Hello,

We mould parts and build small drives for floor-care brands. We now want to sell those brands a complete product off our own lines: a robot vacuum cleaner with a wet roller mop, and a service dock that empties its dust, washes the mop with hot water and dries it, refills the robot and charges it. The users have hard floors with some rugs, and want to handle water or dust no more than once a week. Plan for 300,000 sets a year.

The robot must pass under furniture with 110 mm of clearance, turn round in a 400 mm passage and cross door sills of 15 mm. It should mop to within 15 mm of the skirting, and cross rugs with 7 mm pile without wetting them. We need 15 kPa of suction and 40 minutes of work at full power.

The dock, with the robot parked in it, has to fit a space 400 mm wide, 520 mm deep and 560 mm high. It should hold 3 litres of clean water and 2.5 litres of dust. It runs on 230 V through our standard C13 lead, with a rated input of 1,650 W at most. It must meet IEC 60335, and water spilt while handling a tank must not reach live parts. One person carries the set home, so keep it under 15 kg without packaging.

The works cost should stay below 210 euros a set, tooling apart. Parts that serve in more than one place are welcome.

We have a toolroom, a press shop, moulding machines of all sizes, ultrasonic welding and board assembly. Our suppliers cover castings, turned and sintered parts, blow moulding, extrusions, rubber, springs, die-cut sheet, cells, pumps and motors.

Please send us a layout with your reasons.

Kind regards,
Head of product development

# The design

**What the floor and the dock demand**

1. **Load cases.** I allow 5 kg for the robot, or 49 N. With the mop lifted, about 23 N rests on each drive wheel. A 15 mm sill under a wheel of 35 mm radius needs 23 N × 35 mm × 0.82 = 0.66 N·m per wheel. In the dock, the hard case is water standing above mains parts.

2. **Staying under 110 mm.** A lidar turret on the roof is the usual answer. Even sunk until only its 10 mm head stands clear, it would bring a 98 mm body to 108 mm, and its cap would use up the rest. I put it inside, behind a slot in the bumper. It then sees nearly 200° ahead, crossed by two thin posts and, on the left, two sensor leads, and nothing behind. The robot stays 98 mm high.

3. **Reaching the skirting.** A round body turns in a narrow passage, but a roller behind the wheels has to end where the circle narrows. At the mop's rear edge the half-width is 126 mm, so a fixed roller leaves a strip of about 50 mm dry. I slide the whole mop 45 mm to the right. Its pile then ends 169 mm from the centre line, and the body's widest point is at 175.75 mm. Slid in, one corner of the mop still stands about 3 mm outside the circle.

4. **Lifting a wet roller.** A crank of 6.5 mm throw gives 13 mm of stroke: 10 mm up for rugs and 3 mm down into hollows, where two springs press the roller.
   - I estimate 17 N of spring and weight: × 6.5 mm = 0.11 N·m. The gearmotor gives 0.1 N·m rated and 0.3 N·m peak, enough for short strokes.
   - One guide pin runs in a ball bushing. The other runs in a slot, so the pins' spacing cannot jam the lift. Ribs in the mop bay take the roller's drag.
   - A second gearmotor of the same type slides the sled through a rack, with 15 N rated.
   - The roller's own gearmotor lies inside it: 0.25 N·m / 23 mm = 11 N at the pile, against about 5 N of floor drag plus the scraper, whose drag has yet to be measured.

5. **Keeping the nose down.** From front to back come caster, battery, brush, bin, mop and tanks. With a full tank and a lifted mop this would sit on its tail. A steel block of 38 × 30 × 35 mm, 0.31 kg, keeps 3 N on the caster. It is dead mass, and the price of a mop at the back.

6. **Crossing sills.** The belly is flat at 11 mm and rises at 16.3° toward the rim, so a 15 mm sill meets a ramp. Each wheel can drop 30 mm on its swing arm.
   - Brushless hub motors would be quieter. The cost aim decides for a brushed motor and three moulded gear stages: 4.5 × 4 × 3 = 54 to 1. At 4,400 rpm that gives 0.3 m/s.
   - The drive has 0.35 N·m rated and 1.0 N·m peak, against the 0.66 N·m of the sill.
   - That sill load puts 39 N on the last pinion's tooth: 39 / (4.5 × 0.8 × 0.28) = 39 MPa. Acetal yields at about 65 MPa, so it stands this for seconds, not continuously. The peak of 1.0 N·m would bring 59 MPa, which is too close: the controller must cap the motor's current, or the teeth must be wider.
   - The inner axle bearing lies almost under the tyre's middle, so the axle hardly bends.

7. **Brushes and air.** The main brush floats 5 mm on pivots 48 mm ahead of it (48 × sin 6°). Its motor rides along, so the gears keep their centres. Rubber bellows lead to the bin. A flap opens to the dock's suction and is drawn shut by the robot's own 18 kPa blower.

8. **Dirty water.** A steel scraper wrings the roller into a trough. An air pump draws the water from there into a tank that slides out at the back, and a pin in the dock lifts that tank's drain valve.

9. **Stacking the dock.** What stands above the parking bay fills 338 × 226 × 381 mm, or 29.1 l. Behind the bay, even at the full 400 × 560 mm, it would add 130 mm and make the dock 459 + 130 = 589 mm deep. I stack instead: bay, then bag and machinery, then both water tanks on top, 520 mm in all.

10. **Water above mains.** The tanks stand in a tub with no screw holes in its floor. A hose drains it past the electrics. The bag chamber's frame closes off the mains parts from the front, and the housing round them is flame-retardant.

11. **Staying under 1,650 W.** Heater and suction motor together would take 2,150 W, so they never run together. The heater's 1,500 W and the 100 W supply, at an assumed 90 % efficiency, make about 1,610 W.

**Making 300,000 sets**

- Nearly all plastic parts are injection moulded. Walls are mostly 1.8 to 3.5 mm with 0.6° of draft, and window edges lean 3.5° where the mould halves shut on each other.
- PC-ABS for chassis, covers and shell, which take the knocks; a V0 grade for the dock's tower, floor, tub and bag chamber; ABS for tanks and ducts.
- Glass-filled PA6 for wheel arms and their covers, which must hold gear centres. Acetal for gears and the sled. PP for the wash tray, which sees hot water.
- Mop tube and brush core are cut from extruded tube, since their section is constant.
- Flat foam seals are die cut. Seals with a shaped or very thin section are moulded in silicone or EPDM.
- Axle, pivot pins and caster stem are cold headed. Press fits hold them; only the axle's tip is knurled.
- Bought: motors, blower, pumps, heater, bearings, lidar, camera, pack, filter, bag, most valves and screws.

**Leads and hoses**

- Most robot leads run above the wheel housings and the mop bay's roof, away from the mop's water. Those of the mop loop through a slot in that roof.
- The brush motor's lead lies in a long bow that takes up the float.
- Silicone hoses push onto moulded nipples.

**Order of assembly**

1. Chassis: sensors, caster, wheel modules, side brush gearbox.
2. Rack, sled and, from below, the mop carriage.
3. Air duct, fan, clean tank, pumps, lidar, boards.
4. Top shell, with six screws from below; then the bumper.
5. From below: battery, brush module, covers, side brush.
6. Dirty tank, bin and lid.
7. Dock: wall units into the tower, then floor and bay, bag chamber, tub, tanks, back cover, ramp, tray and front panel.

For service, bin, dirty tank, main brush and roller come out without tools. The battery is reached by pulling off the side brush and undoing the front cover's six screws.

**Check against the brief**

- Under 110 mm: met, 98 mm.
- Turning in 400 mm: met, about 357 mm over the body and the stowed mop, and 387 mm over the side brush's stiff arm; its soft tufts reach further.
- 15 mm sills: to be tested, for grip and because the caster and the brush guard hang lower than the belly and have to ride up first. By friction alone a wheel would need tan 55° = 1.4, more than rubber gives, so the tread blocks must catch the edge; if they slip, the wheels must grow.
- 15 mm to the skirting: met along straight walls, 7 mm with the body touching it, on the right side only, so the robot must keep walls to its right. Inside corners stay partly dry, a miss that stays open: the buyer must say whether the 15 mm hold there too, which would take a further wiping piece.
- 7 mm rugs: to be tested. An ultrasonic carpet sensor looks down through the front bottom cover, about 190 mm ahead of the roller. At 0.3 m/s that gives 0.63 s, and the lift takes 123° / 300°/s = 0.41 s, so the mop is up before it reaches the rug. The sensor sees only its own track, so the robot makes a first run with the mop lifted and maps the rugs; one that has been moved since may get a wet edge. Against that, a second sensor must watch ahead of the mop's right end; it isn't in the model yet. The pile clears a flat floor by 8.8 mm, but wheels sink into rugs. Whether the lift is enough is to be tested: when the wheels have rolled off a rug, the mop still hangs over it with 8.8 − 7 = 1.8 mm left for the backing, and a thicker one needs a longer stroke, which costs body height.
- 15 kPa: the blower is rated 18 kPa; at the mouth, to be tested.
- 40 minutes: to be tested; the nominal capacity gives 6.4 Ah / 8 A = 48 minutes.
- Space for the dock: met, 338 × 459 × 520 mm, with 61 mm left behind for the lead's plug, which is tight if the plug is straight, so its length has to be asked of the buyer; the parked robot is 351.5 mm wide. The water tanks lift out upward, so under a shelf the dock has to be drawn forward first.
- 3 l of water: met, about 3.5 l to the brim.
- 2.5 l of dust: met, 3 l bag.
- Handling once a week: to be tested. The dirty tank has the wider side of the tub and reports full at 91 mm × 334 cm² = 3.0 l, so it takes back all of the 3 l asked for. On the narrower side of a dock 500 mm high it would report full at 2.1 l, 0.9 l too soon. A brimful clean tank gives out hardly more than 3 l, and some of that dries on the floor.
- Emptying, refilling, charging, hot wash and drying: to be tested.
- 230 V, C13 lead, 1,650 W: met, about 1,610 W, and still within 1,650 W if the supply's efficiency were only 67 %.
- IEC 60335 and spills: to be tested.
- 15 kg: met, 12.83 kg.
- 210 euros: not costed; quotes must settle it before release. Brushed motors, moulded gears, one pinion for wheels and side brush, one tank seal in three places and one type of gearmotor for slide and lift serve it.
- 300,000 sets a year: not shown; cycle times and the number of moulds have to be worked out.
- Many ribs and bosses still have sharp roots, which need radii before the moulds are cut, and which drop tests must judge.

design.py (build123d, millimetres) builds the pieces and their assembly, and ends with product, the parts list, where each made piece names the folder of its shop programs. Its other words: bodies: what moves as one, the first standing still; joins: how the copies of a body hold; joints: a tree, each at 0 in the pose drawn; stops: copies that meet at the end of a range; couples: gears, screws, belts and cables; followers: pushed along until they touch; springs: their two ends; cables: drawn only; order: each copy with the way it comes from, and how far; show: about six seconds of the product at work; bends: pressed aside as the other moves; limbs: a latch, tab or flap that bends as part of its piece; yearly: how many are made in a year; spec: the ratings, loads, sizes and flows of such a product; drives: what moves each axis. Part 1 of 6:

FILE: design.py
"""Robot vacuum with a sliding roller mop, and its service dock."""
from collections import namedtuple
from math import acos, atan2, copysign, cos, degrees, hypot, radians, sin, sqrt, tan

from build123d import *


def polar(radius, angle, centre=(0, 0)):
    return (centre[0] + radius * cos(radians(angle)), centre[1] + radius * sin(radians(angle)))


def both(*points):
    """The points and their mirror images about x = 0."""
    return [(side * x, y) for x, y in points for side in (1, -1)]


def leaning(height):
    """How far a drafted wall leans over this height."""
    return height * tan(radians(DRAFT))


def centres(stage):
    """Centre distance of a gear stage (module, pinion, wheel)."""
    return stage[0] * (stage[1] + stage[2]) / 2


# ---------------------------------------------------------------- general sizes
WALL, THIN, DRAFT = 2.5, 1.8, 0.6
SHUT_OFF = 3.5  # lean of the edges of a window at which the mould's halves shut on each other
SIDES = (1, -1)  # right, left
PRESSURE_ANGLE, BACKLASH = 20, 0.16
Screw = namedtuple("Screw", "d length pilot clear boss head high")
SCREW = Screw(2.9, 9.5, 2.3, 3.3, 6.2, 5.5, 2.4)  # thread-forming
SMALL = Screw(2.2, 6.5, 1.7, 2.6, 4.6, 4.2, 1.8)
STRIP_SCREW = SMALL._replace(length=9.5)
MAGNET_D, MAGNET_H = 6, 3
Hose = namedtuple("Hose", "d nipple way length")
THIN_HOSE, WIDE_HOSE, SPILL_HOSE = Hose(5, 4, 2.4, 7), Hose(6, 5, 3, 8), Hose(11, 9, 6, 10)  # silicone 3 x 5, 4 x 6 and 8 x 11, with their nipples
LEVEL_SENSOR, REED_SWITCH = (20, 12, 1.4), (14, 6, 3)

# ---------------------------------------------------------------- robot: x right, y forward, z up from the floor under the axle
RADIUS, HEIGHT = 175.5, 98
BELLY, BELLY_R, BELLY_SLOPE, COVER_WALL = 11, 142, 16.3, 2.2
COVER_FRONT_R, COVER_REAR_R, COVER_SEAM = 166.5, 172.5, -38
DECK, DECK_FRONT_R, DECK_REAR_R = 24, 168, 172
DECK_TOP = DECK + WALL
SKIRT, SKIRT_END, CROWN_R, SHOULDER = 20, -5, 135, 91.5
PLATEAU_R, LEDGE, LEDGE_R, STEP_Y = 152, 88.5, 164, 12
LID_W, LID_L, LID_R, LID_Y, RECESS, SCOOP_Y = 208, 125, 24, -7.5, 92.5, -98
LID_MAGNETS = both((88, 22), (40, -60))
BUTTON_Y, BUTTON_ARM, BUTTON_W, BUTTON_ROOT = 105, 38, 12, 131
VENT_Y, VENT_Z, VENT_PITCH, VENT_COUNT = (-39, -18), 31, 4, 10
PORT_ANGLE, PORT_W, PORT_Z, PORT_DEPTH = 229, 36, (34, 65), (112, 150)
CONTACT_X, CONTACT_Z, CONTACT_W, CONTACT_H, CONTACT_T = 46, 77, 20, 11, 1
CONTACT_ANGLES = [270 + side * degrees(atan2(CONTACT_X, sqrt(RADIUS**2 - CONTACT_X**2))) for side in (1, -1)]
CONTACT_SEAT, CONTACT_PIPS, PIP_D, PIP_H = 174.2, both((6.5, 2.5), (6.5, -2.5)), 1, 0.4
REFILL_Z, FLUSH_Z = 66.7, 29.3  # where the dock's two nozzles meet the docked robot
DOCKING_EYES = [(x, 80) for x in (-9, 0, 9)]  # left receiver, emitter, right receiver
TOWERS = [*both((141, -30), (78.5, -142)), (50, 124), (-86, 98)]
TOWER_TOP, TOWER_D, TOWER_BORE = 82, 11.6, 7.6
FRONT_SCREWS = [*both((61, 127.5), (157, -11)), (-106, 91), (87.5, 76.5)]
REAR_SCREWS = [*both((29.5, -143)), (-81, -76.5)]
COVER_SEAT = 19
LABEL = (-55, 55, 70, 104)
CLIFFS = [(45, 150.5, -17), (-45, 150.5, 17), (155, 34, -83), (-155, 34, 83), (-137, -83, -59)]
CLIFF_L, CLIFF_W, CLIFF_Z = 29, 9, (20, 33)
CARPET, CARPET_D, CARPET_Z = (-38, 120), 15, (12, 32)  # in the mop's track while the mop is slid in, and out of the side brush's reach

# bumper
BUMPER = (0, 1.5)
BUMPER_R, BUMPER_WALL_R, BUMPER_Z, BUMPER_INNER_R, BUMPER_END, BUMPER_TRAVEL = 175.75, 174.5, (23.6, 92), 157, 5, 3
LIDAR_SLOT, LIDAR_Z, SLOT_POSTS = (55, 150), (43, 59), (65, 115)
CAMERA_W, CAMERA_Z = 90, (59, 77)
EDGE_WINDOW, EDGE_Z = (5.5, 20), (34, 65)
NOTCH, NOTCH_TOP = (35, 52), 37
STRIP_Z, STRIP_R, STRIP_SCREW_R = 21.1, (166, 174.5), 172.2
STRIP_SCREWS, SHORT_STRIP_SCREWS, BUMPER_CLIPS = (54, 80, 100, 127.5, 153.5, 175.5), (4, 32.5), (62, 124)
PEG, PEG_D = (160, 12), 4
LEAF_Y, LEAF_Z, LEAF_T, LEAF_HALF = 163, (DECK_TOP, DECK_TOP + 9), 0.3, 42
LEAF_LEG, LEAF_BEND, LEAF_RADIUS, LEAF_CLAMP = 5.7, 45, 1.5, (0, 157.5)

# drive wheels
TRACK, TYRE_D, TYRE_W, TREAD, TREAD_BLOCKS, RIM_D = 230, 70, 22, 2.6, 18, 58
AXLE, AXLE_D, AXLE_SHANK, AXLE_TIP = (0, TYRE_D / 2), 5, 4.98, (4.4, 9.7)  # the knurled tip is thinner, and passes the bearings freely
WHEEL_STAGES = [(0.5, 12, 54), (0.6, 14, 56), (0.8, 14, 42)]  # module, pinion, wheel, from the motor on
ARM_ANGLE, DROP_ANGLE = 11, 31
WHEEL_PIN_2 = polar(centres(WHEEL_STAGES[2]), ARM_ANGLE, AXLE)
WHEEL_PIN_1 = polar(centres(WHEEL_STAGES[1]), ARM_ANGLE, WHEEL_PIN_2)
WHEEL_MOTOR = polar(centres(WHEEL_STAGES[0]), ARM_ANGLE, WHEEL_PIN_1)
PIVOT, TAIL, HORN, ANCHOR_Y = (56, 25.5), (75, 22.5), (58, 70), -15.5
ARM_X, ARM_FLOOR, ARM_RIM, SPRING_X = 127, 128.6, 139.2, 137.2
ARM_SCREWS = [polar(across, ARM_ANGLE + 90, polar(along, ARM_ANGLE, AXLE)) for along, across in ((-12, 18), (42.5, 18.5), (42.5, -18.5))]
WELL_X, WELL_Y, WELL_STEP, WELL_Z = (101, 143.6), (-41, 80), (130, -22), (21.5, 78)
WELL_SCREWS, WELL_PORT = [(116, 86.5), (128, 86.5), (150, 6)], (108, 40)
PIVOT_X, PIVOT_D = (96.8, 149), 4
GEAR_PIN_D, GEAR_BORE, GATE_WELL, WHEEL_SPRING = 2, 2.1, 0.5, (9, 7.4)
CAM_R, CAM_ANGLES, SWITCH_Z = 47.75, (63.5, 88), 74.7  # the cam holds the drop switch in for the first 22 mm of drop

# caster
CASTER, CASTER_RECESS, CASTER_TRAIL, CASTER_D, CASTER_W = (0, 133), 51, 12, 22, 20
CASTER_RIM, CASTER_ROOF, STEM_D, STEM_TOP = 22, 30, 4, 39
# The nose weight keeps 3 N on the caster with a full tank and the mop lifted; without it the robot would sit on its tail.
NOSE_WEIGHT, NOSE_WEIGHT_H, WEIGHT_SCREWS = (5, 43, 109.3, 139.3), 35, [(36, 115), (36, 133)]

# side brush
SIDE_BRUSH, SIDE_HUB_D, BASIN, BASIN_D, BASIN_Z, DOME_Z = (110, 110), 22, (100, 100), 63, 15, 9.6
TUFTS, TUFT_L, TUFT_DIP, SIDE_ARM_Z = [((139, 127.2), -20), ((125, 125), -36)], 43, 7.5, (4, 8.4)  # root and heading of each
TUFT_HOLE, HUB_CATCH_Z = 2.3, (12, 14.4)
SIDE_STAGES = [(0.5, 12, 44), (0.6, 12, 35), (0.6, 12, 28)]
SIDE_PIN_2 = polar(centres(SIDE_STAGES[2]), 150, SIDE_BRUSH)
SIDE_PIN_1 = polar(centres(SIDE_STAGES[1]), 180, SIDE_PIN_2)
SIDE_MOTOR = polar(centres(SIDE_STAGES[0]), 270, SIDE_PIN_1)
SIDE_FLOOR, SIDE_RIM, SIDE_GEAR_Z = DECK_TOP + THIN, 40.5, 32.1
SIDE_SCREWS = [(82, 133), (101, 90.5)]

# main brush
BRUSH, BRUSH_D, BRUSH_CORE_D, BRUSH_X, BRUSH_TWIST, ROW_L = (38, 19.8), 41, 20, (-77, 81), 55, 151
BLADE_TURNS, VANE_TURNS, BRISTLE_TURNS = (110, 290), (70, 155, 250, 335), (40, 220)
STUD_D, STUD_L, STUDS = 2.3, 1.8, 3  # on each half of a row
BRUSH_OPENING, MOUTH = (-97, 97, -8.5, 64), (-76, 80, 22, 55)
HOUSING_X, TUNNEL_R, HUMP = (-84, 94), 22, 55
BRUSH_PIVOT, BRUSH_ARM_X, FLOAT_ANGLE = (86, BRUSH[1]), (73, 76.5), 6
THROAT, THROAT_Y, BELLOWS_Z = (-30, 30, 28, 41), 12, (26, 48)
BRUSH_STAGES = [(0.8, 14, 48), (0.8, 13, 24)]
BRUSH_PIN = polar(centres(BRUSH_STAGES[1]), 95, BRUSH)
BRUSH_MOTOR = polar(centres(BRUSH_STAGES[0]), 85, BRUSH_PIN)
GEARCASE_X, SADDLE_X = (-85.6, -94.6), (86, 88.4)
GUARD_Z, LATCHES, LATCH_Y, LATCH_TRAVEL, GUARD_CATCHES = 4.5, [(47, 1), (-37, -1)], (-3, 9), 6, (-45, 55)
LATCH_SPRING, LATCH_SPRING_L = (4, 3.2), 15.1  # outside and bore; fitted length

# mop, slid out
ROLLER, ROLLER_D, ROLLER_TUBE_D, PILE_X = (-94.5, 21.8), 46, 36, (-8, 169)  # the floor squeezes the pile by 1.2: 10 N on 15 x 177
CARRIAGE_X, CARRIAGE_Y, CARRIAGE_Z, CAP_X = (-18, 170), (-122, -51), (10, 56), 175
TROUGH_Y, TROUGH_Z, TROUGH_RIB_PITCH = -70.5, (12, 31), 20
BAY_X, BAY_Y, BAY_ROOF, BAY_CORNER = -66, (-125, -48), 67, (7, 12)
ROOF_TOP = BAY_ROOF + WALL
MOP_SLIDE, MOP_LIFT, MOP_SPRING, MOP_SPRING_L = 45, 10, (7.6, 6.4), 27
MOP_FLOAT = 3  # how far the springs can push the roller down into a hollow of the floor
CRANK_THROW = (MOP_LIFT + MOP_FLOAT) / 2
CRANK_ANGLE = degrees(acos(1 - MOP_FLOAT / CRANK_THROW))  # from the lower dead centre, with the roller at the height of a flat floor
CRANK_RANGE = [-CRANK_ANGLE, 180 - CRANK_ANGLE]
LANE_Y, LANE_W, YOKE_Y = -94, 16, -97
GUIDES, SPRINGS, YOKE_X = [(28, LANE_Y), (102, LANE_Y)], [(42, LANE_Y), (88, LANE_Y)], 65
GUIDE_SEAT, GUIDE_FOOT = 4.95, 47.2  # reamed for a press fit on pins of 5
BUSH, BUSH_Z = (10, 5, 15), CARRIAGE_Z[1] + MOP_LIFT  # linear ball bushing LM5UU, on the outer pin
GUIDE_SLOT = (6.4, 5.2)  # the inner pin only keeps the carriage from turning, and is free along the line between the two
CABLE_PORT, SUCTION_PORT, SPRAY_PORT = (-12, LANE_Y - 3.5), (-12, LANE_Y + 3.5), (-3, LANE_Y)
SLEEVE_END, TROUGH_PEGS, TROUGH_MAGNETS = 48, [(26, -58.5), (131, -58.5)], [(42, -59.2), (115, -59.2)]
CAP_TONGUES, CAP_CATCH_X, CAP_PEGS, BAY_RIBS = (-91, -79), 158, [(-113, 46.5), (-59, 46.5)], (0, 50, 100)
SLED_X, SLED_Z, SLED_AXIS = (6, 110), 71, 78
ROD_D, ROD_Z, ROD_X, ROD_Y = 4, 76, (-43, 114), (-53.5, -118)
SLIDE_MOTOR, LIFT_MOTOR, CRANK_PIN_D = (14, -102), (YOKE_X, YOKE_Y + 13), 3
RACK_Y, RACK_X, RACK_STAGE, HOME_SWITCH = (-110.5, -104.5), (-50, 32), (0.8, 14), (-48, -72)
SCRAPER_Z, SCRAPER_T, SCRAPER_SCREWS = 34, 0.5, [(x, -66.5) for x in (2, 54, 106, 158)]
SCRAPER_Y, SCRAPER_BLADE, SCRAPER_BEND, SCRAPER_RADIUS = (-70.5, -63.8), 8, 15, 1
TROUGH_LIP, TROUGH_SILL = -73.9, 28  # the lip's edge lies 0.5 in the pile, under the scraper
SPRAY_Y, NOZZLES = (-111, -100), 8

# bin, air and water
BIN_X, BIN_Y, BIN_Z, FILTER_Z = (-95.7, 71.7), (-43.5, -0.6), (27, 87), (63, 73)
BIN_WELL, BIN_WELL_TOP, DUCT_X = (-96, 72, -45, 0), 89.5, (-91.7, -69.3)
OUTLET, EMPTYING_PORT = (-89.5, -52, 76, 85.2), (-90, -71, 28.8, 43)
DUCT_TOP, FAN, FAN_D, FAN_Z, FAN_DUCT_Z = 46, (-110, -78), 62, (51, 73), (75, 87)
DUCT_SCREWS, FAN_DUCT_SCREWS = [(-110, -65), (-120, -85)], [(-59, -71), (-61, -81)]
TANK_X, TANK_Y, DIRTY_Z, CLEAN_Z, SUMP, SUMP_D, SUMP_Z = 72, -129, (30, 50), (53, 88), (43, -155), 23, 19.5
CLEAN_X, CLEAN_R, CLEAN_SCREWS, DIRTY_PORTS = (-58, 52), 167, both((28, -124.5)), both((65, -136))
CLEAN_OUTLET, OVERFLOW, PORT_SCREWS, PORT_SEAT = (-148, 59), (-42, 92.2), both((78, -132)), 53.5
CLEAN_LEVEL, DIRTY_LEVEL = (-142, 80), (54, 43)
ROOF_DRAINS = [(-58, -110), (132, -66)]  # where the clean tank's overflow and the air pump's exhaust leave the robot
TANK_CATCH_Y, TANK_TONGUE, TANK_RAILS = -153, (-131, -157), both((62, -140))
POPPET_TOP, POPPET_TIP, POPPET_LIFT, POPPET_SPRING, POPPET_GUARD = 6, 3.8, 2.5, (6, 5), 5
FLAP, FLAP_H, FLAP_SEAT = (sum(DUCT_X) / 2, 36.4), 18, -41.7
INLET_FLAP, INLET_FLAP_Z = (64, 18.4, 0.5), 37.8
BIN_CATCHES, BIN_CATCH_Z, FAN_DUCT_POST = (-40, 40), (77.2, 79.6), (-118, -78)
EXHAUST_ANGLE, EXHAUST_Z = 144, 62
PUMPS, PUMP_D, PUMP_CUP_TOP = [(86.5, -32), (86.5, -11)], 18, 37
BATTERY = (-67, 67, 67.5, 104.5)
BOARD, BOARD_Z = (-78, 96, 56, 116), 72
BOARD_SCREWS = [(-64, 72), (-64, 100), (62, 72), (62, 100), (-14, 100)]
SOCKET_H = 6
SOCKETS = {"left wheel": (-67, 61), "brush": (-54, 61), "fan": (-40, 69), "contacts": (-25, 61), "mop": (-10, 61), "sled": (12, 61), "battery": (40, 69),
           "pumps": (62, 61), "right wheel": (84, 61), "left sensors": (-64, 111), "lidar": (-46, 111), "processor": (-32, 111), "power": (-22, 111),
           "rear sensors": (-73.5, 88), "speaker": (22, 111),
           "edge sensor": (38, 111), "right sensors": (60, 111), "side brush": (84, 111)}
LYING_SOCKETS = ("fan", "battery")
BRUSH_SOCKET = (20, 54)  # its mouth faces the brush motor
PANEL_SOCKETS = {"battery": ((40, 86), (16, 8)), "brush": (BRUSH_SOCKET, (10, 7))}  # in the hump's roof, plugged from below
PROCESSOR, PROCESSOR_SCREWS, PROCESSOR_Z = (-18, 34, 8, 46), [(-14, 12), (30, 42)], 65
POWER_SWITCH, POWER_SWITCH_Z = (-30, 16), 84
LIDAR, LIDAR_D, LIDAR_BASE = (-27, 136), 44, 42
LIDAR_SCREWS = [(-51, 123), (-12, 113.5)]
CAMERA_SCREWS = both((36, 152))
BUMP_SENSORS = both((72, 141))
SPEAKER = (152, 163, -42, -17)

# ---------------------------------------------------------------- dock: x right, y back from its rear face, z up
DOCK_W, DOCK_D, DOCK_H, DOCK_WALL = 338, 459, 520, 3.5
TANK_WALL = 3
TOWER_DEPTH, FRONT_R, BACK_R, PANEL_SEAM, BAND_Z = 226, 50, 10, 172, (372, 518.5)
TOP_SLOPE, TANK_SEAM = 2.6, 10
DOCK_BAY_H, DOCK_BAY_R, JAMB, BASE_TOP, BASE_DEPTH = 139, 180, 157, 24.5, 240
DOCKED, WHEEL_SEAT, DOCK_PITCH = (0, -TOWER_DEPTH), 23.5, 5  # the docked robot's axle; its wheels stand in the tray, its caster on the ramp
DOCK_ROOF = DOCK_BAY_H + DOCK_WALL
RAMP_PROFILE = [(PANEL_SEAM, 36), (BASE_DEPTH, BASE_TOP + 0.5), (262, 23), (326, 10.6), (380, 10.6), (DOCK_D, 3.2)]  # depth, height; low enough for the robot's belly
LANE_X, DRAIN_POST, BASIN_SIDE = (92, 146), (0, -45), 143.2
DOCK_PORT_ANGLE, DOCK_PORT_Z = PORT_ANGLE - 180, 85
BLOCK_W, BLOCK_Z, BLOCK_DEPTH, DOCK_CONTACT_Z = 124, (74, 138), (38.6, 47), 115
BLOCK_SCREWS, BEACON, BEACON_WINDOW = both((26, 131)), (-4, 124.5), (20, 7)
REFILL_NOZZLE, FLUSH_NOZZLE = (105, 53.5), (68, BLOCK_DEPTH[1])  # height, depth
NOZZLE_STUB, NOZZLE_INLET = 6, 26
TRAY_FILTER = (32, 92, -113, -88)
TRAY_RIM, TRAY_SILL = 34, WHEEL_SEAT + 0.5
CUSHION_SEAT, CUSHION_T, TRAY_TAB = 176.5, 6, (-26, 26, -BASE_DEPTH - 12, -BASE_DEPTH + 6)
FINGER_Z, CATCH_W, CATCH_H = (204, 308), 22, 6.5
BAG_BOX, BAG_DEPTH, BLOWER = (-69, 101, 148, 294), (40, 200), (120, 215)
NICHE, NICHE_DEPTH = (108.5, 156, DOCK_ROOF + 0.5, 307), 133
SOLUTION, SOLUTION_DEPTH, SOLUTION_PORT = (113.5, 151, 147.5, 297), (137.6, 199), (132, 158.5)
DRAIN_HOLE, SPILL_HOLE, SENSOR_HOLE, TRAY_SENSOR = (-20, -27), (-138, -28), (-108, -27), (-150, 13)
BAG_SCREWS = [(x, z) for x in (-55, 87) for z in (162, 280)]
HATCH, HATCH_SCREWS = (-150, -80, 160, 340), [(-115, 152), (-115, 348)]
INLET = (27.5, 31)  # cut-out for a fused IEC 60320 C14 inlet
DOCK_BOARD, DOCK_BOARD_SIZE, DOCK_BOARD_HOLES = (-12, 328), (110, 62), both((51, 27), (51, -27))
DOCK_SOCKETS = {"contacts": (-38, -26), "dryer": (-25, -26), "water pump": (-12, -26), "drain pump": (1, -26), "dosing pump": (14, -26), "valve": (27, -26),
                "beacon": (-36, 26), "tanks": (-17, 26), "tray": (0, 26), "panel": (13, 26), "heater": (25, 26), "supply": (48, 0)}
SUPPLY, SUPPLY_L = (104, 328), 92
BAND_SCREWS, BASE_SCREWS = both((60, BAND_Z[0] - 5), (150, BAND_Z[0] - 5)), both((55, -12), (150, -12))
BAND_SPRUE, BAND_DRAIN, BAND_COLLAR, COLLAR_H = (0, -TOWER_DEPTH / 2), (-148, -40), (TANK_SEAM, -7.6), 15
TANK_LEVELS, TANK_MAGNET, STANDPIPE = [(32, 394), (-12, 472)], (-55, -40), 495  # clean tank empty, dirty tank full
HANDLE_Y, HANDLE_W, HANDLE_WELL = -113, 20, (105, 70, 36)
TAB_W, TAB_T, TAB_CHANNEL, BARB_W, BARB_L = 32, 2.4, 2, 18, 18
LINER_POSTS = both((84, -20), (156, -107))
DUST_DUCT_SCREW, TANK_OUTLETS, RAMP_PEGS = (132, -70), both((80, -70)), both((60, -250))
RAMP_SLOT = 1.6
WALL_UNITS = {"water pump": (-30, 222, 27, 62), "drain pump": (2, 222, 27, 68), "dosing pump": (32, 222, 20, 50),
              "valve": (60, 222, 22, 40), "heater": (135, 215, 28, 90)}  # x, z, diameter, length
UNIT_SEAT, BLOWER_SCREWS, PANEL_MAGNETS, PANEL_KEY = 10, [(-115, -72), (-115, -168)], both((90, 325)), (0, 325)
DRYER_ANGLE, DUCT_WINDOW, DUST_DUCT_Z = 131, (-69, -51, 168, 212), (56, 222)
DRYER_SCREWS = [polar(way * 30, DRYER_ANGLE + 90, polar(205, DRYER_ANGLE, DOCKED)) for way in (1, -1)]

STANDS_AT, LEAN, YAW = (-115, -478), 5, -3.5
SIDE_BRUSH_TURN = 180


# ---------------------------------------------------------------- sketches
SIDE = Plane.YZ  # sketch in (y, z), depth along +x
FACE = Plane.XZ  # sketch in (x, z), depth along -y


def radial(angle, centre=(0, 0)):
    """An upright sketch plane through the centre whose depth runs outward at this angle."""
    return Plane((*centre, 0), (*polar(1, angle + 90), 0), (*polar(1, angle), 0))


def rect(x0, x1, y0, y1, r=0):
    with BuildSketch() as s, Locations(((x0 + x1) / 2, (y0 + y1) / 2)):
        RectangleRounded(abs(x1 - x0), abs(y1 - y0), r) if r else Rectangle(abs(x1 - x0), abs(y1 - y0))
    return s.sketch


def rects(w, h, *centres, r=0):
    return Sketch([rect(x - w / 2, x + w / 2, y - h / 2, y + h / 2, r).face() for x, y in centres])


def discs(d, *centres):
    with BuildSketch() as s, Locations(*(centres or [(0, 0)])):
        Circle(d / 2)
    return s.sketch


def oblong(long, wide, centre):
    """A slot along x."""
    with BuildSketch() as s, Locations(centre):
        SlotOverall(long, wide)
    return s.sketch


def poly(*corners):
    """A closed outline; a corner (x, y, r) is rounded."""
    face = Face(Wire.make_polygon([c[:2] for c in corners]))
    for corner in (c for c in corners if len(c) > 2):
        face = face.fillet_2d(corner[2], [face.vertices().sort_by_distance(corner[:2])[0]])
    return Sketch([face if face.normal_at().Z > 0 else -face])


def blunted(outline, r):
    """The outline with all its corners rounded."""
    face = outline.face()
    return Sketch([face.fillet_2d(r, face.vertices())])


def hull(*circles):
    """The band round circles (x, y, r), listed anticlockwise."""
    lines = []
    for (x0, y0, r0), (x1, y1, r1) in zip(circles, circles[1:] + circles[:1]):
        out = degrees(atan2(y1 - y0, x1 - x0) - acos((r0 - r1) / hypot(x1 - x0, y1 - y0)))
        lines.append(Edge.make_line(polar(r0, out, (x0, y0)), polar(r1, out, (x1, y1))))
    arcs = [Edge.make_tangent_arc(a @ 1, a % 1, b @ 0) for a, b in zip(lines, lines[1:] + lines[:1])]
    return Sketch([Face(Wire(lines + arcs))])


def arc_band(r0, r1, a0, a1, centre=(0, 0)):
    outer, inner = ([polar(r, a, centre) for a in (a0, (a0 + a1) / 2, a1)] for r in (r1, r0))
    return Sketch([Face(Wire([Edge.make_three_point_arc(*outer), Edge.make_line(outer[2], inner[2]),
                              Edge.make_three_point_arc(*inner[::-1]), Edge.make_line(inner[0], outer[0])]))])


def flatted(d, across):
    """A shaft's section with one flat."""
    return discs(d) - rect(-d, d, across - d / 2, d)


def teeth(module, count):
    """An involute spur gear with a tooth on +x; small pinions are relieved at the root."""
    pitch = module * count / 2
    base, tip, root = pitch * cos(radians(PRESSURE_ANGLE)), pitch + 0.9 * module, pitch - 1.25 * module
    involute = lambda r: degrees(tan(acos(base / r)) - acos(base / r))
    half = lambda r: 90 / count - degrees(BACKLASH * module / 2 / pitch) + involute(pitch) - involute(r)
    foot = max(base, root)
    flank = [(r, half(r)) for r in (foot, (2 * foot + tip) / 3, tip)]
    edges = []
    for mid in (360 * k / count for k in range(count)):
        rise, fall = [polar(r, mid - a) for r, a in flank], [polar(r, mid + a) for r, a in flank[::-1]]
        gap = [polar(root, mid + half(foot)), polar(root, mid + 360 / count - half(foot))]
        if foot > root:
            gap = [fall[2], *gap, polar(foot, mid + 360 / count - half(foot))]
        edges += [Edge.make_three_point_arc(*rise), Edge.make_line(rise[2], fall[0]), Edge.make_three_point_arc(*fall)]
        edges += [Edge.make_line(a, b) for a, b in zip(gap, gap[1:])]
    return Sketch([Face(Wire(edges))])


# ---------------------------------------------------------------- features
def drafted(outline, start, end, draft=DRAFT, on=Plane.XY):
    """The sketch extruded from start, where it has its size, to end, narrowing by the draft."""
    base, way = on.offset(start), on.z_dir * copysign(1, end - start)
    solids = [Solid.extrude(base * face, way * abs(end - start)) for face in outline.faces()]
    walls = lambda solid: [f for f in solid.faces() if abs(f.normal_at().dot(way)) < 0.5]
    return [s.draft(walls(s), Plane(base.origin, z_dir=way), draft) if draft else s for s in solids]


def revolved(profile, centre=(0, 0), on=Plane.XY):
    """A sketch in (radius, height) turned about the plane's normal."""
    return on * Pos(*centre) * Solid.revolve(Plane.XZ * profile.face(), 360, Axis.Z)


def lofted(first, start, second, end):
    """A solid between two level outlines."""
    return Solid.make_loft([Pos(0, 0, z) * outline.face().outer_wire() for outline, z in ((first, start), (second, end))], True)


def pad(outline, start, end, draft=DRAFT, on=Plane.XY):
    add(drafted(outline, start, end, draft, on))


def pocket(outline, start, end, draft=DRAFT, on=Plane.XY):
    add(drafted(outline, start, end, draft, on), mode=Mode.SUBTRACT)


def sharp_edges(shape):
    """Each edge in which two faces meet at an angle, with those faces."""
    meeting = {}
    for face in shape.faces():
        for edge in face.edges():
            meeting.setdefault(edge, []).append(face)
    return {edge: faces for edge, faces in meeting.items() if faces[0].normal_at(edge @ 0.5).get_angle(faces[-1].normal_at(edge @ 0.5)) > 10}


def lies_at(edge, level, on):
    return all(abs(on.to_local_coords(edge @ u).Z - level) < 0.01 for u in (0, 0.5))


def rounded(solid, r, mouth, on=Plane.XY):
    """The solid with all its edges rounded, but for those at the level of its mouth."""
    return solid.fillet(r, [edge for edge in sharp_edges(solid) if not lies_at(edge, mouth, on)])


def roots(builder, level, on=Plane.XY):
    """The inside corners in which walls stand on the flat faces at this level."""
    rises = lambda floor, wall: (wall.center(CenterOf.MASS) - floor.center()).dot(floor.normal_at()) > 0.01
    return ShapeList(edge for edge, faces in sharp_edges(builder.part).items()
                     if lies_at(edge, level, on) and rises(*sorted(faces, key=lambda face: -abs(face.normal_at().dot(on.z_dir)))))


def round_pad(outline, start, end, r, on=Plane.XY):
    add([rounded(solid, r, start, on) for solid in drafted(outline, start, end, DRAFT, on)])


def round_pocket(outline, start, end, r, on=Plane.XY):
    add([rounded(solid, r, start, on) for solid in drafted(outline, start, end, DRAFT, on)], mode=Mode.SUBTRACT)


def trim_to(outline, start, end, draft=0, on=Plane.XY):
    add(drafted(outline, start, end, draft, on), mode=Mode.INTERSECT)


def holes(d, centres, start, end, on=Plane.XY):
    pocket(discs(d, *centres), start, end, 0, on)


def bores(d, centres, narrow, wide, on=Plane.XY):
    """Cored holes that have their size at the narrow end."""
    pocket(discs(d, *centres), narrow, wide, -DRAFT, on)


def seats(d, centres, floor, mouth, on=Plane.XY, land=2.8):
    """Seats for pins and bearings: straight at the floor, where they grip, and drafted from there to the mouth."""
    end = floor + copysign(land, mouth - floor)
    holes(d, centres, floor, end, on)
    pocket(discs(d, *centres), end, mouth, -1, on)


def bosses(centres, root, top, screw=SCREW, on=Plane.XY, through=0):
    """Screw bosses, cored down to their root, and by through beyond it or short of it."""
    pad(discs(screw.boss, *centres), root, top, on=on)
    holes(screw.pilot, centres, top, root - through * copysign(1, top - root), on)


def slide_nose(outline, inner, outer, on, draft, pull):
    """What a slide fills, from inner outward: square to its plane, or slanting along pull."""
    if pull is None:
        return drafted(outline, inner, outer, -draft, on)
    return [Solid.extrude(on.offset(inner) * face, Vector(pull) * abs(outer - inner)) for face in outline.faces()]


def slide_face(builder, outline, inner, outer, on, draft=0, pull=None):
    """A stretch of the piece that a slide forms. It is kept with the piece."""
    builder.side_openings = [*getattr(builder, "side_openings", []), (outline, inner, outer, on, draft, pull)]


def side_opening(builder, outline, inner, outer, on, draft=0, pull=None):
    """An opening across the mould's pull."""
    add(slide_nose(outline, inner, outer, on, draft, pull), mode=Mode.SUBTRACT)
    slide_face(builder, outline, inner, outer, on, draft, pull)


def nipple(hose, centre, root, way=1, on=Plane.XY, length=0):
    """A hose nipple with a lead-in; it is bored afterwards."""
    tip = root + way * (length or hose.length)
    pad(discs(hose.nipple + 0.1, centre), root, tip - way, on=on)
    pad(discs(hose.nipple - 0.15, centre), tip - way, tip, 8, on)


def side_nipple(builder, hose, centre, face, wall, on, parting):
    """A hose nipple across the mould's pull, on a wall's outer face; its slide reaches to the parting."""
    (u, v), half = centre, hose.nipple / 2 + 0.6
    nipple(hose, centre, face - 0.1, on=on)
    slide_face(builder, rect(u - half, u + half, min(v - half, parting), max(v + half, parting)), face - wall / 2, face + hose.length + 1, on)
    side_opening(builder, discs(hose.way - 0.2, centre), face - wall - 0.3, face + hose.length + 1, on, DRAFT)


def finished(builder):
    part = builder.part
    part.side_openings = getattr(builder, "side_openings", [])
    return part


def mirrored(piece):
    """The left-hand twin of a right-hand piece."""
    with BuildPart() as p:
        add(mirror(piece, Plane.YZ, mode=Mode.PRIVATE))
    flip = lambda v: Vector(-v.X, v.Y, v.Z)
    p.side_openings = [(outline, -inner, -outer, Plane(flip(on.origin), flip(on.x_dir), -flip(on.z_dir)), *rest)
                       for outline, inner, outer, on, *rest in piece.side_openings]
    return finished(p)


# ---------------------------------------------------------------- robot: chassis and covers
def belly_at(radius):
    return BELLY + (radius - BELLY_R) * tan(radians(BELLY_SLOPE))


def split_disc(front, rear, y=SKIRT_END - WALL - 0.5):
    """A disc with a smaller radius before y, where the bumper needs room."""
    return discs(2 * front) + (discs(2 * rear) & rect(-200, 200, -200, y))


def cliff_outlines(more=0):
    return Sketch([Pos(x, y) * Rot(0, 0, a) * rects(CLIFF_L + 2 * more, CLIFF_W + 2 * more, (0, 0), r=2 + more).face() for x, y, a in CLIFFS])


def well_outline(more=0, side=1):
    (x0, x1), (y0, y1), (xs, ys) = WELL_X, WELL_Y, WELL_STEP
    corners = [(x0 - more, y0 - more), (xs + more, y0 - more), (xs + more, ys - more), (x1 + more, ys - more),
               (x1 + more, y1 + more, 8 + more), (x0 - more, y1 + more)]
    return poly(*[(side * x, *rest) for x, *rest in corners])


def tank_notch(more=0):
    """Where the dirty tank's two sumps and the band between them hang through the belly."""
    r = SUMP_D / 2 + more
    sumps = [hull((x, y, r), (x, y - 30, r)) for x, y in both(SUMP)]
    return (rect(-SUMP[0], SUMP[0], -190, -140) - discs(2 * (162 - more))) + sumps


def evacuation_way(more=0):
    left, right = (polar(200, PORT_ANGLE, polar(PORT_W / 2 + more, PORT_ANGLE + turn)) for turn in (-90, 90))
    front = BAY_Y[1] + 1 + more / 2  # its walls run into the bin well's
    return poly((DUCT_X[0] - 1 - more, front), (DUCT_X[0] - 1 - more, -78 + more / 2), left, right,
                (BAY_X - 3 + more / 2, -106 - more / 2), (BAY_X - 3 + more / 2, front))


def ridge(middle, foot, high):
    """The section of a catch with ramps of 45 degrees on both sides."""
    half = abs(high) + 0.4
    return poly((middle - half, foot), (middle - 0.4, foot + high), (middle + 0.4, foot + high), (middle + half, foot))


def bay_end():
    """The deck's rim, and the cone over it in which the mop bay's walls and roof end, behind the top shell's skirt."""
    rim = discs(2 * DECK_REAR_R)
    return drafted(rim, DECK_TOP, HEIGHT, SHUT_OFF)[0] + drafted(rim, DECK, DECK_TOP, 0)[0]


def bay_room():
    return rounded(drafted(rect(BAY_X, 200, *BAY_Y), DECK, BAY_ROOF)[0], WALL / 2, DECK)


def throat_window():
    """The way from the brush into the bin's well."""
    return drafted(rect(THROAT[0] - 6.3, THROAT[1] + 6.3, BIN_WELL[3] - 2.6, 7), DECK, BELLOWS_Z[1] + 1, SHUT_OFF)[0]


def pivot_windows():
    """Rooms under the hump for the brush's arms, and for the bosses of the wheels' pivots; the deck's edge stands behind each pivot pin's head."""
    arms = drafted(rects(4.8, 32.4, *both((sum(BRUSH_ARM_X) / 2, 76))), DECK, 28, SHUT_OFF)
    rooms = [rect(side * (PIVOT_X[0] - 0.7), side * (PIVOT_X[1] + 1.9), PIVOT[0] - 4.6, PIVOT[0] + 4.6) for side in SIDES]
    return arms + [solid for room in rooms for solid in drafted(room, DECK, PIVOT[1] + 4.5, SHUT_OFF)]

def make_chassis():
    bin_x0, bin_x1, bin_y0, bin_y1 = BIN_WELL
    open_x, hump_top = BRUSH_OPENING[1], HUMP + WALL
    wells = both(*WELL_SCREWS)
    with BuildPart() as p:
        pad(rects(400, 400, (0, 0)), DECK, DECK_TOP, 0)
        # mop bay, bin well, and the hump over the brush and the battery
        pad(rect(BAY_X - WALL, 185, BAY_Y[0] - WALL, BAY_Y[1] + WALL), DECK_TOP, ROOF_TOP)
        pad(poly((bin_x0 - WALL, bin_y0 - 2, 3), (bin_x1 + WALL, bin_y0 - 2, 3), (bin_x1 + WALL, bin_y1 + 3), (bin_x0 - WALL, bin_y1 + 3)), DECK_TOP, BIN_WELL_TOP)
        pad(poly((-open_x - THIN, 1), (open_x + THIN, 1), (open_x + THIN, 67), (BATTERY[1] + 4, 67), (BATTERY[1] + 4, 108.5),
                 (BATTERY[0] - 4, 108.5), (BATTERY[0] - 4, 67), (-open_x - THIN, 67)), DECK_TOP, hump_top)
        beside_wheel = lambda spot: (spot.X < BAY_X - 2 * WALL and spot.Y < 60) or (spot.X > open_x and spot.Y > 0)
        fillet(roots(p, DECK_TOP).filter_by(lambda edge: not beside_wheel(edge.center())) + roots(p, hump_top).sort_by(SortBy.LENGTH)[-1:] + roots(p, ROOF_TOP), WALL / 2)
        add(bay_end(), mode=Mode.INTERSECT)
        trim_to(split_disc(DECK_FRONT_R, DECK_REAR_R + 1), DECK, HEIGHT)
        # the bay's room, with the lane for the carriage's guides, cable and hoses
        add(bay_room(), mode=Mode.SUBTRACT)
        holes_in_roof = rect(BAY_X + 3, GUIDES[1][0] + 8, LANE_Y - LANE_W / 2, LANE_Y + LANE_W / 2, 3)
        pocket(holes_in_roof + discs(THIN_HOSE.d, *ROOF_DRAINS), BAY_ROOF, ROOF_TOP, 0)
        pad(rects(3, 4.4, *[(x, BAY_Y[0] + 1.05) for x in BAY_RIBS]), BAY_ROOF + 1, DECK)  # they take the roller's drag off the lift pins
        # rooms for the bin, the brush and the battery; the brush's motor and its lead stand through the roof
        pocket(rect(bin_x0, bin_x1, bin_y0 + 0.2, bin_y1 - 0.2, 1.5), BIN_WELL_TOP, DECK_TOP)
        brush_room = drafted(rect(-open_x, open_x, 3.2, BRUSH_OPENING[3] + 0.6), DECK, HUMP)[0]
        add(brush_room.fillet(WALL / 2, brush_room.edges().group_by(Axis.Z)[-1].sort_by(Axis.X)[1:]), mode=Mode.SUBTRACT)
        round_pocket(rect(BATTERY[0] - 1, BATTERY[1] + 1, BATTERY[2] - 0.8, BATTERY[3] + 0.8, 2), DECK, HUMP, WALL / 2)
        pocket(rect(-open_x + 0.6, -40, 12, 62, 2) + rect(-44, -28, 38, 54, 2), HUMP, hump_top, 0)
        for centre, size in PANEL_SOCKETS.values():
            pocket(rects(*size, centre, r=1), HUMP, hump_top, 0)
        pad(discs(TOWER_D, POWER_SWITCH), hump_top, POWER_SWITCH_Z)
        pocket(discs(TOWER_BORE, POWER_SWITCH), HUMP, POWER_SWITCH_Z - WALL)
        pad(rects(20, 2, (20, BRUSH[0]), (70, BRUSH[0])), HUMP, BRUSH[1] + TUNNEL_R + 7.2)
        # air ways through the bin well's walls
        add(throat_window(), mode=Mode.SUBTRACT)
        pad(evacuation_way(2) & discs(2 * DECK_REAR_R - 1), DECK_TOP, DUCT_TOP)
        round_pocket(evacuation_way(), DUCT_TOP, DECK_TOP, 1)
        pocket(rect(DUCT_X[0] - 0.6, DUCT_X[1] + 0.6, bin_y0 - 4, bin_y0 + 3), BIN_WELL_TOP, DECK_TOP)
        pocket(rect(OUTLET[0] - 3.6, OUTLET[1] + 3.6, bin_y0 - 4, bin_y0 + 3), BIN_WELL_TOP, FAN_DUCT_Z[0] - 2.5)
        # brush pivots
        pad(rects(3.4, 10, *both((BRUSH_ARM_X[1] + 2.2, BRUSH_PIVOT[0]))), DECK, BRUSH_PIVOT[1] - 2.1)
        pocket(rects(4, 4.25, *both((BRUSH_ARM_X[1] + 2.2, BRUSH_PIVOT[0]))), BRUSH_PIVOT[1] - 2.1, BRUSH_PIVOT[1] + 2.1)
        # caster socket
        pad(discs(CASTER_RECESS + 4, CASTER), DECK_TOP, CASTER_ROOF + WALL)
        pad(discs(9, CASTER), CASTER_ROOF + WALL, STEM_TOP - 0.2)
        pocket(discs(CASTER_RECESS, CASTER), DECK, CASTER_ROOF)
        holes(STEM_D + 0.2, [CASTER], CASTER_ROOF, STEM_TOP)
        # openings for the wheel modules, drop sensors, side brush, tank and bumper pegs
        pocket(well_outline(2.3) + well_outline(2.3, -1), DECK, DECK_TOP, 0)
        add(pivot_windows(), mode=Mode.SUBTRACT)
        pad(cliff_outlines(1.5), DECK_TOP, DECK_TOP + 2.5, 0)
        pocket(cliff_outlines(), DECK, DECK_TOP + 3, 0)
        holes(CARPET_D + 0.2, [CARPET], DECK, DECK_TOP)
        pocket(hull((*SIDE_BRUSH, 8.2), (*polar(20, 45, SIDE_BRUSH), 8.2)), DECK, DECK_TOP, 0)
        pocket(tank_notch(0.6), DECK, DECK_TOP, 0)
        pocket(rects(PEG_D + 0.5, PEG_D + BUMPER_TRAVEL, *both((PEG[0], PEG[1] - BUMPER_TRAVEL / 2)), r=PEG_D / 2), DECK, DECK_TOP, 0)
        # rails, stops and sprung catch for the dirty tank, which slides in from behind
        pad(rects(THIN, 22, *TANK_RAILS), DECK_TOP, DIRTY_Z[0])
        pad(rects(THIN, 3, *both((35, TANK_Y + 1.32))), DECK_TOP, DIRTY_Z[1] - 2)
        pocket(rect(-6.5, 6.5, TANK_TONGUE[1] - 1.5, TANK_TONGUE[0]) - rect(-5, 5, TANK_TONGUE[1], 0), DECK, DECK_TOP, 0)
        pad(ridge(TANK_CATCH_Y, DECK_TOP, 3), -4, 4, 0, SIDE)
        # hollow towers for the top shell's screws
        pad(discs(TOWER_D, *TOWERS), DECK_TOP, TOWER_TOP)
        pocket(discs(TOWER_BORE, *TOWERS), DECK, TOWER_TOP - WALL)
        holes(SCREW.clear, TOWERS, TOWER_TOP - WALL, TOWER_TOP)
        # bosses
        covers = FRONT_SCREWS + REAR_SCREWS
        pad(discs(SCREW.boss, *covers), DECK, COVER_SEAT + 2, 0)
        bosses(covers, DECK_TOP, DIRTY_Z[0], through=DECK_TOP - COVER_SEAT)
        bosses(wells, DECK_TOP, 32, through=WALL)
        bosses(DUCT_SCREWS, DECK_TOP, DUCT_TOP)
        bosses(LIDAR_SCREWS[:1], DECK_TOP, LIDAR_BASE)
        bosses(LIDAR_SCREWS[1:], CASTER_ROOF + WALL, LIDAR_BASE)
        bosses(CLEAN_SCREWS, ROOF_TOP, CLEAN_Z[1], SMALL, through=-9)
        bosses(SIDE_SCREWS, DECK_TOP, SIDE_RIM - THIN)
        bosses(BOARD_SCREWS, hump_top, BOARD_Z)
        bosses(FAN_DUCT_SCREWS, ROOF_TOP, FAN_DUCT_Z[0], SMALL)
        bosses(BUMP_SENSORS, DECK_TOP, 32, SMALL)
        bosses(PORT_SCREWS, DECK_TOP, PORT_SEAT, SMALL, through=-17)
        bosses(PROCESSOR_SCREWS, hump_top, PROCESSOR_Z, SMALL)
        pad(discs(7.4, *WEIGHT_SCREWS), DECK_TOP, CASTER_ROOF + WALL)
        bores(3.3, WEIGHT_SCREWS, CASTER_ROOF + WALL, DECK)
        # saddles and end stops for the slide rods, pegs for the rack
        ends = [(x + way * 2, y) for y in ROD_Y for x, way in zip(ROD_X, (1, -1))]
        pad(rects(4, 8, *ends), ROOF_TOP, ROD_Z + ROD_D / 2)
        pocket(rects(4.4, ROD_D + 0.1, *ends), ROD_Z + ROD_D / 2, ROD_Z - ROD_D / 2)
        bosses([(x, y) for x, y, _ in rod_clamps()], ROOF_TOP, ROD_Z + ROD_D / 2, SMALL)
        pad(discs(3.09, *rack_pegs()) + discs(SMALL.clear - 0.2, HOME_SWITCH), ROOF_TOP, ROOF_TOP + 3, 0)
        # cups for the pumps, posts for the bumper spring
        pad(discs(PUMP_D + 4.2, *PUMPS), DECK_TOP, PUMP_CUP_TOP)
        bores(PUMP_D + 0.2, PUMPS, DECK_TOP, PUMP_CUP_TOP)
        pad(rects(10, 2.4, (0, LEAF_Y + LEAF_T + 1.2)) + rects(5, 2.4, *both((16, LEAF_Y - 1.2))), DECK_TOP, LEAF_Z[1])
        bosses([LEAF_CLAMP], CASTER_ROOF + WALL, LEAF_Z[1], SMALL, through=WALL)
    return finished(p)


def make_nose_weight():
    z = CASTER_ROOF + WALL
    with BuildPart() as p:
        pad(rect(*NOSE_WEIGHT), z, z + NOSE_WEIGHT_H, 0)
        holes(3, WEIGHT_SCREWS, z, z + 6)
        holes(2.5, WEIGHT_SCREWS, z, z + 8)
    return p.part


def rod_clamps():
    """Place and heading of the tabs that hold the slide rods down."""
    return [(x - way * 2.5, y, 90 - way * 90) for y in ROD_Y for x, way in zip(ROD_X, (1, -1))]


def rack_pegs():
    return [(RACK_X[0] + 4, sum(RACK_Y) / 2), (RACK_X[1] - 4, sum(RACK_Y) / 2)]


def belly_solid(lift=0, top=40):
    return revolved(poly((0, BELLY + lift), (BELLY_R - 0.14 * lift, BELLY + lift), (180, belly_at(180) + 1.04 * lift), (180, top), (0, top)))


def wheel_openings(more=0):
    (x0, x1), (xs, ys), y0, y1 = (102, 143.2), WELL_STEP, WELL_Y[0] + 0.5, 43
    corners = [(x0 - more, y0 - more), (xs + more, y0 - more), (xs + more, ys - more), (x1 + more, ys - more), (x1 + more, y1 + more), (x0 - more, y1 + more)]
    return poly(*corners) + poly(*[(-x, y) for x, y in corners])


def front_cover_area(more=0):
    return poly((-200, 200), (-200, COVER_SEAM - more), (-WELL_X[0] - 10, COVER_SEAM - more), (-WELL_X[0] - 10, 10 - more),
                (WELL_X[0] + 10, 10 - more), (WELL_X[0] + 10, COVER_SEAM - more), (200, COVER_SEAM - more), (200, 200))


def belly_cover(raised, screws):
    """The dished belly, with what stands on its inside, and wells for its screws."""
    add(belly_solid())
    add(belly_solid(COVER_WALL, 50), mode=Mode.SUBTRACT)
    raised = [*raised, *drafted(discs(10.4, *screws), BELLY, COVER_SEAT + 2)]
    add([s for body in raised for s in (body & belly_solid(1)).solids()])
    pocket(discs(7, *screws), BELLY, COVER_SEAT)
    holes(SCREW.clear, screws, COVER_SEAT, DECK)


def make_front_cover():
    arm_x, pivot = sum(BRUSH_ARM_X) / 2, (BRUSH_ARM_X[1] + 2.2, BRUSH_PIVOT[0])
    with BuildPart() as p:
        raised = [*drafted(discs(CASTER_RECESS + 3.6, CASTER), BELLY, DECK),
                  *drafted(discs(BASIN_D + 6, BASIN), BELLY, BASIN_Z + COVER_WALL, 35),
                  *drafted(rects(3, 6, *both((arm_x, 69))), BELLY, BRUSH[1] - 3),
                  *drafted(rects(3, 8, both(pivot)[1]), BELLY, BRUSH_PIVOT[1] - 2.1),
                  *drafted(rects(1.6, 30, *both((20, 86), (55, 86))), BELLY, 17)]
        belly_cover(raised, [])
        # basin and dome round the side brush
        pocket(discs(BASIN_D, BASIN), BELLY, BASIN_Z, 35)
        holes(BASIN_D - 10, [BASIN], BELLY, 30)
        add(revolved(dome_section(), BASIN))
        add(drafted(discs(BASIN_D - 7.8, BASIN) - discs(BASIN_D - 10, BASIN), BASIN_Z + 2, DECK, 0)[0] - belly_solid(1))  # its edge meets the rising belly
        pad(discs(10.4, *FRONT_SCREWS[-1:]), BASIN_Z, COVER_SEAT + 2)
        pad(rects(3, 8, pivot), BASIN_Z + 0.2, BRUSH_PIVOT[1] - 2.1)
        pocket(rects(4.2, 18, (arm_x, 83)), BASIN_Z + COVER_WALL, BRUSH[1] - 3.3, 0)  # room for the brush's arm
        add([s for body in drafted(discs(10.4, *FRONT_SCREWS[:-1]), BELLY, COVER_SEAT + 2) for s in (body & belly_solid(1)).solids()])
        pocket(discs(7, *FRONT_SCREWS), 8, COVER_SEAT)
        holes(SCREW.clear, FRONT_SCREWS, COVER_SEAT, DECK)
        trim_to(split_disc(COVER_FRONT_R, COVER_REAR_R) & front_cover_area(), 0, 40)
        pocket(hull((*SIDE_BRUSH, SIDE_HUB_D / 2 + 1.2), (*polar(20, 45, SIDE_BRUSH), SIDE_HUB_D / 2 + 1.2)), 0, 30, 0)
        pocket(discs(CASTER_RECESS, CASTER), BELLY, DECK)
        pocket(wheel_openings() + rect(*BRUSH_OPENING) + cliff_outlines(0.8) + discs(TOWER_BORE + 1.4, *TOWERS[:2]) + discs(CARPET_D + 1.6, CARPET), 0, 30, 0)
        pocket(rect(*LABEL, 3), BELLY, BELLY + 0.4, 0)
    return finished(p)


def dome_section():
    edge, apex, foot = BASIN_D / 2 - 4.5, DOME_Z, BASIN_Z
    with BuildSketch() as s:
        with BuildLine():
            TangentArc((0, apex), (edge, foot), tangent=(1, 0))
            TangentArc((0, apex + COVER_WALL), (edge - 1, foot + COVER_WALL), tangent=(1, 0))
            Polyline((edge, foot), (edge + 0.6, foot + 1), (edge + 0.6, foot + COVER_WALL), (edge - 1, foot + COVER_WALL))
            Line((0, apex), (0, apex + COVER_WALL))
        make_face()
    return s.sketch


def bay_opening(more=0):
    x, (y0, y1), (dx, dy) = BAY_X - more, (BAY_Y[0] - more, BAY_Y[1] + more), BAY_CORNER
    return poly((x, y1), (x, y0 + dy + 0.7 * more), (x + dx + 0.4 * more, y0), (200, y0), (200, y1))


def make_rear_cover():
    # bevels lift rugs over the edges behind brush and mop: x from and to, the edge's y, width, rise
    bevels = [(*BRUSH_OPENING[:3], 5, 2), (BAY_X + BAY_CORNER[0], 90, BAY_Y[0], 6, 3)]
    wedge = lambda y, wide, rise, lift: poly((y - wide, BELLY - 1), (y + 1, BELLY - 1), (y + 1, BELLY + lift + rise * (1 + 1 / wide)), (y - wide, BELLY + lift))
    with BuildPart() as p:
        backing = [drafted(wedge(*bevel, COVER_WALL), x0 - 1.5, x1 + 1.5, 0, SIDE)[0] for x0, x1, *bevel in bevels]
        belly_cover(drafted(bay_opening(2), BELLY, DECK) + backing, REAR_SCREWS)
        trim_to(discs(2 * COVER_REAR_R) - front_cover_area(0.3), 0, 40)
        pocket(bay_opening(0.2), BELLY, DECK)
        for x0, x1, *bevel in bevels:
            pocket(wedge(*bevel, 0), x0, x1, 0, SIDE)
        pocket(wheel_openings() + rect(*BRUSH_OPENING) + cliff_outlines(0.8) + tank_notch(0.6) + discs(TOWER_BORE + 3, *TOWERS[2:4]), 0, 30, 0)
        holes(2.5, [(-85, -86)], BELLY, DECK)
    return finished(p)


def crown(wall=0):
    """The top shell's body: a flat top that falls gently to a rounded shoulder over a drafted skirt."""
    foot, rim = SKIRT - wall, RADIUS - wall
    lean = (SHOULDER - foot) * tan(radians(DRAFT))
    with BuildSketch() as s:
        with BuildLine():
            Polyline((CROWN_R, HEIGHT - wall), (0, HEIGHT - wall), (0, foot), (rim, foot), (rim - lean, SHOULDER - wall))
            TangentArc((CROWN_R, HEIGHT - wall), (rim - lean, SHOULDER - wall), tangent=(1, 0))
        make_face()
        fillet(s.vertices().sort_by_distance((rim, SHOULDER))[0], 3.5 - wall / 4)
    return revolved(s.sketch)


def bumper_room(wall=0):
    """What the top shell gives up to the bumper: a bevel, a step and a ledge, ahead of two slanted shoulders."""
    step, ledge = PLATEAU_R - wall, LEDGE - wall
    ring = revolved(poly((step - 13 + wall / 2, HEIGHT + 1 - wall), (step - 4 + wall / 2, HEIGHT - 2 - wall, 14), (step, HEIGHT - 5.5 - wall / 2), (step + 0.3, ledge),
                         (190, ledge), (190, HEIGHT + 1)))
    inner, outer = (PLATEAU_R - 16, STEP_Y + 12 - 1.25 * wall), (RADIUS, SKIRT_END - 1.25 * wall)
    ahead = poly((-200, 200), (-200, outer[1] - 0.7 * (200 - RADIUS)), (-inner[0], inner[1]), inner, (200, outer[1] - 0.7 * (200 - RADIUS)), (200, 200))
    return ring & drafted(ahead, HEIGHT + 2, 70, 1)[0]


def lid_outline(more=0):
    return rects(LID_W + 2 * more, LID_L + 2 * more, (0, LID_Y), r=LID_R + more)


def lid_recess(wall=0):
    """The lid's recess, which runs out rearward as a finger scoop."""
    rim = rect(-LID_W / 2 - 4 - wall, LID_W / 2 + 4 + wall, SCOOP_Y - wall, LID_Y + LID_L / 2 + 1.6 + wall, LID_R + 3 + wall)
    return lofted(lid_outline(0.8 + wall), RECESS - wall, rim, HEIGHT + 0.5 - wall)


def button_outline(more=0):
    with BuildSketch() as s:
        for angle in (30, 150, 270):
            with Locations(polar(BUTTON_ARM / 2 - 2, angle, (0, BUTTON_Y))):
                SlotCenterToCenter(BUTTON_ARM - 4, BUTTON_W + 2 * more, rotation=angle)
        fillet(s.vertices().sort_by_distance((0, BUTTON_Y))[:3], 10 - more)
    return s.sketch


def port_outline():
    """The emptying port, from behind."""
    left, right = (polar(RADIUS, PORT_ANGLE, polar(PORT_W / 2, PORT_ANGLE + turn))[0] for turn in (-90, 90))
    return rect(left, right, *PORT_Z, 4)
